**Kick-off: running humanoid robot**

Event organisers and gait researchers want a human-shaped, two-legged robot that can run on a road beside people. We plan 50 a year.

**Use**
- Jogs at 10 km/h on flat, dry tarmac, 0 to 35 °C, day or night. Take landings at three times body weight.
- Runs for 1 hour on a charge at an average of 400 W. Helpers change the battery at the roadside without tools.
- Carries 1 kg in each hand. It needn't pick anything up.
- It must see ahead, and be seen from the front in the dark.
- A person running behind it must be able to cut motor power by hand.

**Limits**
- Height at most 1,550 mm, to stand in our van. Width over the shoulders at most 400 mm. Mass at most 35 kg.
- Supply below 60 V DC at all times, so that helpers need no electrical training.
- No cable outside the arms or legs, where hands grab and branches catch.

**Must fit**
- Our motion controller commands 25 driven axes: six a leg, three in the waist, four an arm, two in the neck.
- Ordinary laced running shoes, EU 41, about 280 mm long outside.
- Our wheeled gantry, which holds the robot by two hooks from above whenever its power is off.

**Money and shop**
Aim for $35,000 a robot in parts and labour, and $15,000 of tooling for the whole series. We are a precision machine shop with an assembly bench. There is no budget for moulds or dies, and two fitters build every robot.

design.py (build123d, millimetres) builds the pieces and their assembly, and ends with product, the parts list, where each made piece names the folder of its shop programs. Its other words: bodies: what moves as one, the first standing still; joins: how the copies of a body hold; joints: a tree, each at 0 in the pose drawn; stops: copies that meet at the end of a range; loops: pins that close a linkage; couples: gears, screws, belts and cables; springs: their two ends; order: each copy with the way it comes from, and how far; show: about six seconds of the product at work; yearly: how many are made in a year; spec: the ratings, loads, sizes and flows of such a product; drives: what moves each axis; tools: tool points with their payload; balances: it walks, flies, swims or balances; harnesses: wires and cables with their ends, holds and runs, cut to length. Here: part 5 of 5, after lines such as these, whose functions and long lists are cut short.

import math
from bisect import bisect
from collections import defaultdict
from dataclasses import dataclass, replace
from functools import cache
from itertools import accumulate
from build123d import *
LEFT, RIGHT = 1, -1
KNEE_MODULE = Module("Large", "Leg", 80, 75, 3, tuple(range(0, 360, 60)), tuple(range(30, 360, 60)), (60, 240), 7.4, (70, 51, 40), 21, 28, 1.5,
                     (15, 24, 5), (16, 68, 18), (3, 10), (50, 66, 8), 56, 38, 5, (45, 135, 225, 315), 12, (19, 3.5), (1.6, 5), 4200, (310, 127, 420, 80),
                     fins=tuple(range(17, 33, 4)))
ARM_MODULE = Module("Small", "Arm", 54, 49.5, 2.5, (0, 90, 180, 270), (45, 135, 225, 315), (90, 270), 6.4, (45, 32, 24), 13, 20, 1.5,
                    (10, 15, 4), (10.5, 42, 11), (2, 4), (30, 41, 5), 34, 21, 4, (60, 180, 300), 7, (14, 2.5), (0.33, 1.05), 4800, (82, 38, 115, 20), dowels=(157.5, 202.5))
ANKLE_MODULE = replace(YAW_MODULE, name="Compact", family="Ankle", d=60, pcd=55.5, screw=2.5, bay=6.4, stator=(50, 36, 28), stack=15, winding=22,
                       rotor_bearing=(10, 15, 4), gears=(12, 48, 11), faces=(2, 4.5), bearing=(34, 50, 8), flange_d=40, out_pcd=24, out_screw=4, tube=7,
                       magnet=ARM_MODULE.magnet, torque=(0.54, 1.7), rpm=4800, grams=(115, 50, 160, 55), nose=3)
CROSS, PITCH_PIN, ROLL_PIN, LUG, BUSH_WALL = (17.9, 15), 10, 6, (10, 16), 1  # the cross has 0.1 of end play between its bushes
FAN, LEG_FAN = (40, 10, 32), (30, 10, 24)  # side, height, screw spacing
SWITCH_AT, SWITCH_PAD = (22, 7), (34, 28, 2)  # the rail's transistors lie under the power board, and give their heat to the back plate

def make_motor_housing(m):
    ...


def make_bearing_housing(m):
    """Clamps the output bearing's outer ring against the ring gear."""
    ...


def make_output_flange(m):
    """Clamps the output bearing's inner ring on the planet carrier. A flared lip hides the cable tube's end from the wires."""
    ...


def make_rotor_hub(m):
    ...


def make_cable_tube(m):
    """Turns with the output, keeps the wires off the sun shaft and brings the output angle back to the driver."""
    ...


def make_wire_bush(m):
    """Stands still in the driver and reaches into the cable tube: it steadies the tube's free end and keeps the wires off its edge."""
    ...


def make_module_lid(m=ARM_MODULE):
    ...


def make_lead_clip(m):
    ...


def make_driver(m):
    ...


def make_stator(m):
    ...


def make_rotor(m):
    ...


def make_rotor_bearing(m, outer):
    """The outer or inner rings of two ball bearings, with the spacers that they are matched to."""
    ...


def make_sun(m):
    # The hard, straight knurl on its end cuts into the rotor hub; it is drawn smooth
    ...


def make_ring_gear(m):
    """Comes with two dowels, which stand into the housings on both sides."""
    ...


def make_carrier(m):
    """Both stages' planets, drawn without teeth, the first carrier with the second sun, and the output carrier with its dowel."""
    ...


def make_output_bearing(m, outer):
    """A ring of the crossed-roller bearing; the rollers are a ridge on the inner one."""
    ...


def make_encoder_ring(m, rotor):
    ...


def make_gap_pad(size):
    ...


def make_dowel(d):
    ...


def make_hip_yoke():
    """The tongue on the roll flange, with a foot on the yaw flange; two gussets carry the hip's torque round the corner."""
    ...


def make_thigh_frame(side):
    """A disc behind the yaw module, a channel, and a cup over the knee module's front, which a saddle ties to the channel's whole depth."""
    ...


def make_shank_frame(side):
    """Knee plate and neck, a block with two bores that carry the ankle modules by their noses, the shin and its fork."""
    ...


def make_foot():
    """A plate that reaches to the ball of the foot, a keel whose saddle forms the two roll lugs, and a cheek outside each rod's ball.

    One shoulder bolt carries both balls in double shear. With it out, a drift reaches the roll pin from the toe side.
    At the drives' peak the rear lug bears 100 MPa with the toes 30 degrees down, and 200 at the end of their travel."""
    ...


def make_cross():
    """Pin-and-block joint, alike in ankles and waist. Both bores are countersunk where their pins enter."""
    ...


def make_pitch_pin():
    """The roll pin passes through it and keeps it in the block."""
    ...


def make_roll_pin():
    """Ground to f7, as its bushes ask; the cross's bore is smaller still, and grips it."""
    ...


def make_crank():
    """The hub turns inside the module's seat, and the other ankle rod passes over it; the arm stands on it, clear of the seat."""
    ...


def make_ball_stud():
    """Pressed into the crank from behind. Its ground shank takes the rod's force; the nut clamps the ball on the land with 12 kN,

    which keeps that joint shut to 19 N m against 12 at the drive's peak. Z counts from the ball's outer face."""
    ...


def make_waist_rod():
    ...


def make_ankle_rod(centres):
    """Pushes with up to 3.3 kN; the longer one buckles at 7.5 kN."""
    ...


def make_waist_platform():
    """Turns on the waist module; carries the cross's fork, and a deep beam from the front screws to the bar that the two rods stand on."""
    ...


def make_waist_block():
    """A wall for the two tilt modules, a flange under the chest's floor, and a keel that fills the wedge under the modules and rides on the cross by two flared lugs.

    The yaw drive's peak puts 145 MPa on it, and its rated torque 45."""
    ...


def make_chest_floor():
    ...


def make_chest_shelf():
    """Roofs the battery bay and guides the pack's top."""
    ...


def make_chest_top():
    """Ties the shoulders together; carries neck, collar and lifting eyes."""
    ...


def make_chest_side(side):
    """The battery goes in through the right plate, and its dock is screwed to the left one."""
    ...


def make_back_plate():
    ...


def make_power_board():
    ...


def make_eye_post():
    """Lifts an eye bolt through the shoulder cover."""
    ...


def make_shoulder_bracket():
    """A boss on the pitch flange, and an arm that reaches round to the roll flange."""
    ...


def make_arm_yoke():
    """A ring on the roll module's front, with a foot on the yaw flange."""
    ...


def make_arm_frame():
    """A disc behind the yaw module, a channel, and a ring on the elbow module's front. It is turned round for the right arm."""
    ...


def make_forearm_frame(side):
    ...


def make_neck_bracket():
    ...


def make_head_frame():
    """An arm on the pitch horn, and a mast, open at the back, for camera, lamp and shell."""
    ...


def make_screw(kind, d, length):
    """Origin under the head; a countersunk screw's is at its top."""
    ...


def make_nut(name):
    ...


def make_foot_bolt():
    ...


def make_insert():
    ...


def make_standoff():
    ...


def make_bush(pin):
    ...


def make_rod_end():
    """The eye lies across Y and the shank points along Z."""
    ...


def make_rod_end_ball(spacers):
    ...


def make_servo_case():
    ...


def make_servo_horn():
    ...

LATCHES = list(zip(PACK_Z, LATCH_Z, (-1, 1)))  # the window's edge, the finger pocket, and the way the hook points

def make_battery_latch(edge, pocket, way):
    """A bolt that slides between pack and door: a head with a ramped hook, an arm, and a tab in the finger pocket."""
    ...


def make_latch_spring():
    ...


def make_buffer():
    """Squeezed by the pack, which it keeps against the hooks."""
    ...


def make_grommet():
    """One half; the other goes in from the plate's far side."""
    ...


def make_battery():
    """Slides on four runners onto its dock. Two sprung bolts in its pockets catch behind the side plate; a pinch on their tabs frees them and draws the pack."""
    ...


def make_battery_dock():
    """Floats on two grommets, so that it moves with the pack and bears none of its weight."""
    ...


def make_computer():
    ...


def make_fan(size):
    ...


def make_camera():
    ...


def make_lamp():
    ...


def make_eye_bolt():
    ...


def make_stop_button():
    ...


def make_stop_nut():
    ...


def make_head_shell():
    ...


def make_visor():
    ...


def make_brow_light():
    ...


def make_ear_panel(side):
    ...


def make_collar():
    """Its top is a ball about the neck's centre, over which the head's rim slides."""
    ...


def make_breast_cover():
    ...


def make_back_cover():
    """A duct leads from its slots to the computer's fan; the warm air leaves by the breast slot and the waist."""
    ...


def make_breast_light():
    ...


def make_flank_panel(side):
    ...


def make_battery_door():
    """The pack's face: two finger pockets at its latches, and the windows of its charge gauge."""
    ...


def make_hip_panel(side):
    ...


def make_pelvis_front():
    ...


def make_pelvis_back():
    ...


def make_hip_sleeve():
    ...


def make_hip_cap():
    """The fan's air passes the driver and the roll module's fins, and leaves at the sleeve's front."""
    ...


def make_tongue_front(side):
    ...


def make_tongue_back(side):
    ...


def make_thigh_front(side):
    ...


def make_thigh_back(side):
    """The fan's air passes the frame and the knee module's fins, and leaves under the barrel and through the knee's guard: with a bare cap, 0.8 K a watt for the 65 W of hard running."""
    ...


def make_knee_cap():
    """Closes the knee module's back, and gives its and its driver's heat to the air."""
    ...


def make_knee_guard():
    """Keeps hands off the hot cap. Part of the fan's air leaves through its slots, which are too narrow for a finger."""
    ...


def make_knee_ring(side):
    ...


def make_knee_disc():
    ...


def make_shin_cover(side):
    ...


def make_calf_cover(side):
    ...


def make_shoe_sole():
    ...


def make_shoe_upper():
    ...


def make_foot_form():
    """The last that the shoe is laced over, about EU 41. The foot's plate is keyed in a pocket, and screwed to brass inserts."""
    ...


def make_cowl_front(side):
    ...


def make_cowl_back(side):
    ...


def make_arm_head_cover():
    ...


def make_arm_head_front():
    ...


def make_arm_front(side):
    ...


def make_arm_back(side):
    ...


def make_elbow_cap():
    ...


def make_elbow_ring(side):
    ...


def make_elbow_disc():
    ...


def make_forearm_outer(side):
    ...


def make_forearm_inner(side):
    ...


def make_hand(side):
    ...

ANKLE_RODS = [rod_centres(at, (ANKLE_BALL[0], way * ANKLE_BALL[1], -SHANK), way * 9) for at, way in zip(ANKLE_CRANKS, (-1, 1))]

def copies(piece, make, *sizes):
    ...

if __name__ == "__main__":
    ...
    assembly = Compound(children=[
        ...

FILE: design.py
        *copies("Large cable tube", make_cable_tube, KNEE_MODULE),  # Large cable tube
        *copies("Leg fan", make_fan, LEG_FAN),  # Leg fan
        *copies("Hip sleeve", make_hip_sleeve),  # Hip sleeve
        *copies("Hip yoke", make_hip_yoke),  # Hip yoke
        *copies("Left thigh frame", make_thigh_frame, LEFT),  # Left thigh frame
        *copies("Hip cap", make_hip_cap),  # Hip cap
        *copies("Left tongue front", make_tongue_front, LEFT),  # Left tongue front
        *copies("Left tongue back", make_tongue_back, LEFT),  # Left tongue back
        *copies("Left thigh back", make_thigh_back, LEFT),  # Left thigh back
        *copies("Left thigh front", make_thigh_front, LEFT),  # Left thigh front
        *copies("Knee cap", make_knee_cap),  # Knee cap
        *copies("Knee guard", make_knee_guard),  # Knee guard
        *copies("Left shank frame", make_shank_frame, LEFT),  # Left shank frame
        *copies("Bush 10", make_bush, PITCH_PIN),  # Bush 10
        *copies("Foot", make_foot),  # Foot
        *copies("Bush 6", make_bush, ROLL_PIN),  # Bush 6
        *copies("Cross", make_cross),  # Cross
        *copies("Pitch pin", make_pitch_pin),  # Pitch pin
        *copies("Roll pin", make_roll_pin),  # Roll pin
        *copies("Compact motor housing", make_motor_housing, ANKLE_MODULE),  # Compact motor housing
        *copies("Compact rotor bearing outer", make_rotor_bearing, ANKLE_MODULE, True),  # Compact rotor bearing outer
        *copies("Compact rotor bearing inner", make_rotor_bearing, ANKLE_MODULE, False),  # Compact rotor bearing inner
        *copies("Ankle ring gear", make_ring_gear, ANKLE_MODULE),  # Ankle ring gear
        *copies("Compact sun shaft", make_sun, ANKLE_MODULE),  # Compact sun shaft
        *copies("Ankle planet carrier", make_carrier, ANKLE_MODULE),  # Ankle planet carrier
        *copies("Compact rotor hub", make_rotor_hub, ANKLE_MODULE),  # Compact rotor hub
        *copies("Compact stator", make_stator, ANKLE_MODULE),  # Compact stator
        *copies("Compact rotor", make_rotor, ANKLE_MODULE),  # Compact rotor
        *copies("Ankle rotor encoder ring", make_encoder_ring, ANKLE_MODULE, True),  # Ankle rotor encoder ring
        *copies("Ankle output bearing outer", make_output_bearing, ANKLE_MODULE, True),  # Ankle output bearing outer
        *copies("Ankle output bearing inner", make_output_bearing, ANKLE_MODULE, False),  # Ankle output bearing inner
        *copies("Ankle bearing housing", make_bearing_housing, ANKLE_MODULE),  # Ankle bearing housing
        *copies("Ankle output flange", make_output_flange, ANKLE_MODULE),  # Ankle output flange
        *copies("Compact cable tube", make_cable_tube, ANKLE_MODULE),  # Compact cable tube
        *copies("Ankle output encoder ring", make_encoder_ring, ANKLE_MODULE, False),  # Ankle output encoder ring
        *copies("Ankle driver", make_driver, ANKLE_MODULE),  # Ankle driver
        *copies("Wire bush 5", make_wire_bush, ARM_MODULE),  # Wire bush 5
        *copies("Dowel 2.5", make_dowel, 2.5),  # Dowel 2.5
        *copies("Crank", make_crank),  # Crank
        *copies("Ball stud", make_ball_stud),  # Ball stud
        *copies("Stud nut", make_nut, "Stud nut"),  # Stud nut
        *copies("Lower ankle rod", make_ankle_rod, ANKLE_RODS[1]),  # Lower ankle rod
        *copies("Lock nut", make_nut, "Lock nut"),  # Lock nut
        *copies("Crank ball", make_rod_end_ball, False),  # Crank ball
        *copies("Rod end", make_rod_end),  # Rod end
        *copies("Rod end ball", make_rod_end_ball, True),  # Rod end ball
        *copies("Upper ankle rod", make_ankle_rod, ANKLE_RODS[0]),  # Upper ankle rod
        *copies("Foot bolt", make_foot_bolt),  # Foot bolt
        *copies("Foot nut", make_nut, "Foot nut"),  # Foot nut
        *copies("Foot form", make_foot_form),  # Foot form
        *copies("Insert", make_insert),  # Insert
        *copies("Left calf cover", make_calf_cover, LEFT),  # Left calf cover
        *copies("Left shin cover", make_shin_cover, LEFT),  # Left shin cover
        *copies("Left knee ring", make_knee_ring, LEFT),  # Left knee ring
        *copies("Knee disc", make_knee_disc),  # Knee disc
        *copies("Shoe sole", make_shoe_sole),  # Shoe sole
        *copies("Left shoe upper", make_shoe_upper),  # Left shoe upper
        *copies("Right thigh frame", make_thigh_frame, RIGHT),  # Right thigh frame
        *copies("Right tongue front", make_tongue_front, RIGHT),  # Right tongue front
        *copies("Right tongue back", make_tongue_back, RIGHT),  # Right tongue back
        *copies("Right thigh back", make_thigh_back, RIGHT),  # Right thigh back
        *copies("Right thigh front", make_thigh_front, RIGHT),  # Right thigh front
        *copies("Right shank frame", make_shank_frame, RIGHT),  # Right shank frame
        *copies("Right calf cover", make_calf_cover, RIGHT),  # Right calf cover
        *copies("Right shin cover", make_shin_cover, RIGHT),  # Right shin cover
        *copies("Right knee ring", make_knee_ring, RIGHT),  # Right knee ring
        *copies("Right shoe upper", make_shoe_upper),  # Right shoe upper
        *copies("Left hip panel", make_hip_panel, LEFT),  # Left hip panel
        *copies("Right hip panel", make_hip_panel, RIGHT),  # Right hip panel
        *copies("Waist platform", make_waist_platform),  # Waist platform
        *copies("Waist block", make_waist_block),  # Waist block
        *copies("Waist rod", make_waist_rod),  # Waist rod
        *copies("Chest floor", make_chest_floor),  # Chest floor
        *copies("Left chest side", make_chest_side, LEFT),  # Left chest side
        *copies("Right chest side", make_chest_side, RIGHT),  # Right chest side
        *copies("Chest shelf", make_chest_shelf),  # Chest shelf
        *copies("Buffer", make_buffer),  # Buffer
        *copies("Grommet", make_grommet),  # Grommet
        *copies("Battery dock", make_battery_dock),  # Battery dock
        *copies("Module lid", make_module_lid),  # Module lid
        *copies("Small motor housing", make_motor_housing, ARM_MODULE),  # Small motor housing
        *copies("Small rotor bearing outer", make_rotor_bearing, ARM_MODULE, True),  # Small rotor bearing outer
        *copies("Small rotor bearing inner", make_rotor_bearing, ARM_MODULE, False),  # Small rotor bearing inner
        *copies("Arm ring gear", make_ring_gear, ARM_MODULE),  # Arm ring gear
        *copies("Small sun shaft", make_sun, ARM_MODULE),  # Small sun shaft
        *copies("Arm planet carrier", make_carrier, ARM_MODULE),  # Arm planet carrier
        *copies("Small rotor hub", make_rotor_hub, ARM_MODULE),  # Small rotor hub
        *copies("Small stator", make_stator, ARM_MODULE),  # Small stator
        *copies("Small rotor", make_rotor, ARM_MODULE),  # Small rotor
        *copies("Arm rotor encoder ring", make_encoder_ring, ARM_MODULE, True),  # Arm rotor encoder ring
        *copies("Arm output bearing outer", make_output_bearing, ARM_MODULE, True),  # Arm output bearing outer
        *copies("Arm output bearing inner", make_output_bearing, ARM_MODULE, False),  # Arm output bearing inner
        *copies("Arm bearing housing", make_bearing_housing, ARM_MODULE),  # Arm bearing housing
        *copies("Arm output flange", make_output_flange, ARM_MODULE),  # Arm output flange
        *copies("Small cable tube", make_cable_tube, ARM_MODULE),  # Small cable tube
        *copies("Arm output encoder ring", make_encoder_ring, ARM_MODULE, False),  # Arm output encoder ring
        *copies("Arm driver", make_driver, ARM_MODULE),  # Arm driver
        *copies("Lead clip 3", make_lead_clip, ARM_MODULE),  # Lead clip 3
        *copies("Back plate", make_back_plate),  # Back plate
        *copies("Standoff", make_standoff),  # Standoff
        *copies("Switch pad", make_gap_pad, SWITCH_PAD),  # Switch pad
        *copies("Power board", make_power_board),  # Power board
        *copies("Computer", make_computer),  # Computer
        *copies("Fan", make_fan, FAN),  # Fan
        *copies("Chest top", make_chest_top),  # Chest top
        *copies("Servo case", make_servo_case),  # Servo case
        *copies("Servo horn", make_servo_horn),  # Servo horn
        *copies("Eye post", make_eye_post),  # Eye post
        *copies("Eye bolt", make_eye_bolt),  # Eye bolt
        *copies("Lamp", make_lamp),  # Lamp
        *copies("Neck bracket", make_neck_bracket),  # Neck bracket
        *copies("Head frame", make_head_frame),  # Head frame
        *copies("Pelvis back", make_pelvis_back),  # Pelvis back
        *copies("Pelvis front", make_pelvis_front),  # Pelvis front
        *copies("Collar", make_collar),  # Collar
        *copies("Head shell", make_head_shell),  # Head shell
        *copies("Camera", make_camera),  # Camera
        *copies("Visor", make_visor),  # Visor
        *copies("Brow light", make_brow_light),  # Brow light
        *copies("Left ear panel", make_ear_panel, LEFT),  # Left ear panel
        *copies("Right ear panel", make_ear_panel, RIGHT),  # Right ear panel
        *copies("Back cover", make_back_cover),  # Back cover
        *copies("Stop button", make_stop_button),  # Stop button
        *copies("Stop nut", make_stop_nut),  # Stop nut
        *copies("Breast cover", make_breast_cover),  # Breast cover
        *copies("Breast light", make_breast_light),  # Breast light
        *copies("Left flank panel", make_flank_panel, LEFT),  # Left flank panel
        *copies("Right flank panel", make_flank_panel, RIGHT),  # Right flank panel
        *copies("Battery", make_battery),  # Battery
        *copies("Latch spring", make_latch_spring),  # Latch spring
        *copies("Lower battery latch", make_battery_latch, *LATCHES[0]),  # Lower battery latch
        *copies("Upper battery latch", make_battery_latch, *LATCHES[1]),  # Upper battery latch
        *copies("Battery door", make_battery_door),  # Battery door
        *copies("Shoulder bracket", make_shoulder_bracket),  # Shoulder bracket
        *copies("Arm yoke", make_arm_yoke),  # Arm yoke
        *copies("Arm frame", make_arm_frame),  # Arm frame
        *copies("Arm head cover", make_arm_head_cover),  # Arm head cover
        *copies("Arm head front", make_arm_head_front),  # Arm head front
        *copies("Left arm back", make_arm_back, LEFT),  # Left arm back
        *copies("Left arm front", make_arm_front, LEFT),  # Left arm front
        *copies("Elbow cap", make_elbow_cap),  # Elbow cap
        *copies("Left forearm frame", make_forearm_frame, LEFT),  # Left forearm frame
        *copies("Left forearm outer", make_forearm_outer, LEFT),  # Left forearm outer
        *copies("Left forearm inner", make_forearm_inner, LEFT),  # Left forearm inner
        *copies("Left elbow ring", make_elbow_ring, LEFT),  # Left elbow ring
        *copies("Elbow disc", make_elbow_disc),  # Elbow disc
        *copies("Left hand", make_hand, LEFT),  # Left hand
        *copies("Left cowl back", make_cowl_back, LEFT),  # Left cowl back
        *copies("Left cowl front", make_cowl_front, LEFT),  # Left cowl front
        *copies("Right arm back", make_arm_back, RIGHT),  # Right arm back
        *copies("Right arm front", make_arm_front, RIGHT),  # Right arm front
        *copies("Right forearm frame", make_forearm_frame, RIGHT),  # Right forearm frame
        *copies("Right forearm outer", make_forearm_outer, RIGHT),  # Right forearm outer
        *copies("Right forearm inner", make_forearm_inner, RIGHT),  # Right forearm inner
        *copies("Right elbow ring", make_elbow_ring, RIGHT),  # Right elbow ring
        *copies("Right hand", make_hand, RIGHT),  # Right hand
        *copies("Right cowl back", make_cowl_back, RIGHT),  # Right cowl back
        *copies("Right cowl front", make_cowl_front, RIGHT),  # Right cowl front
        *copies("Cap screw M2.5x10", make_screw, "Cap screw", 2.5, 10),  # Cap screw M2.5x10
        *copies("Cap screw M2.5x12", make_screw, "Cap screw", 2.5, 12),  # Cap screw M2.5x12
        *copies("Cap screw M2.5x14", make_screw, "Cap screw", 2.5, 14),  # Cap screw M2.5x14
        *copies("Cap screw M2.5x20", make_screw, "Cap screw", 2.5, 20),  # Cap screw M2.5x20
        *copies("Cap screw M2.5x6", make_screw, "Cap screw", 2.5, 6),  # Cap screw M2.5x6
        *copies("Cap screw M2.5x8", make_screw, "Cap screw", 2.5, 8),  # Cap screw M2.5x8
        *copies("Cap screw M2x6", make_screw, "Cap screw", 2, 6),  # Cap screw M2x6
        *copies("Cap screw M3x10", make_screw, "Cap screw", 3, 10),  # Cap screw M3x10
        *copies("Cap screw M3x12", make_screw, "Cap screw", 3, 12),  # Cap screw M3x12
        *copies("Cap screw M3x14", make_screw, "Cap screw", 3, 14),  # Cap screw M3x14
        *copies("Cap screw M3x16", make_screw, "Cap screw", 3, 16),  # Cap screw M3x16
        *copies("Cap screw M3x25", make_screw, "Cap screw", 3, 25),  # Cap screw M3x25
        *copies("Cap screw M3x30", make_screw, "Cap screw", 3, 30),  # Cap screw M3x30
        *copies("Cap screw M3x6", make_screw, "Cap screw", 3, 6),  # Cap screw M3x6
        *copies("Cap screw M3x8", make_screw, "Cap screw", 3, 8),  # Cap screw M3x8
        *copies("Cap screw M4x10", make_screw, "Cap screw", 4, 10),  # Cap screw M4x10
        *copies("Cap screw M4x14", make_screw, "Cap screw", 4, 14),  # Cap screw M4x14
        *copies("Cap screw M4x16", make_screw, "Cap screw", 4, 16),  # Cap screw M4x16
        *copies("Cap screw M5x18", make_screw, "Cap screw", 5, 18),  # Cap screw M5x18
        *copies("Cap screw M5x20", make_screw, "Cap screw", 5, 20),  # Cap screw M5x20
        *copies("Cap screw M5x25", make_screw, "Cap screw", 5, 25),  # Cap screw M5x25
        *copies("Cap screw M6x25", make_screw, "Cap screw", 6, 25),  # Cap screw M6x25
        *copies("Countersunk screw M3x12", make_screw, "Countersunk screw", 3, 12),  # Countersunk screw M3x12
        *copies("Countersunk screw M4x12", make_screw, "Countersunk screw", 4, 12),  # Countersunk screw M4x12
        *copies("Countersunk screw M4x16", make_screw, "Countersunk screw", 4, 16),  # Countersunk screw M4x16
        *copies("Countersunk screw M4x18", make_screw, "Countersunk screw", 4, 18),  # Countersunk screw M4x18
        *copies("Countersunk screw M4x20", make_screw, "Countersunk screw", 4, 20),  # Countersunk screw M4x20
        *copies("Countersunk screw M4x40", make_screw, "Countersunk screw", 4, 40),  # Countersunk screw M4x40
        *copies("Countersunk screw M5x18", make_screw, "Countersunk screw", 5, 18),  # Countersunk screw M5x18
        *copies("Countersunk screw M5x25", make_screw, "Countersunk screw", 5, 25),  # Countersunk screw M5x25
        *copies("Tapping screw 2.9x16", make_screw, "Tapping screw", 2.9, 16),  # Tapping screw 2.9x16
        *copies("Tapping screw 2.9x9.5", make_screw, "Tapping screw", 2.9, 9.5),  # Tapping screw 2.9x9.5
    ])
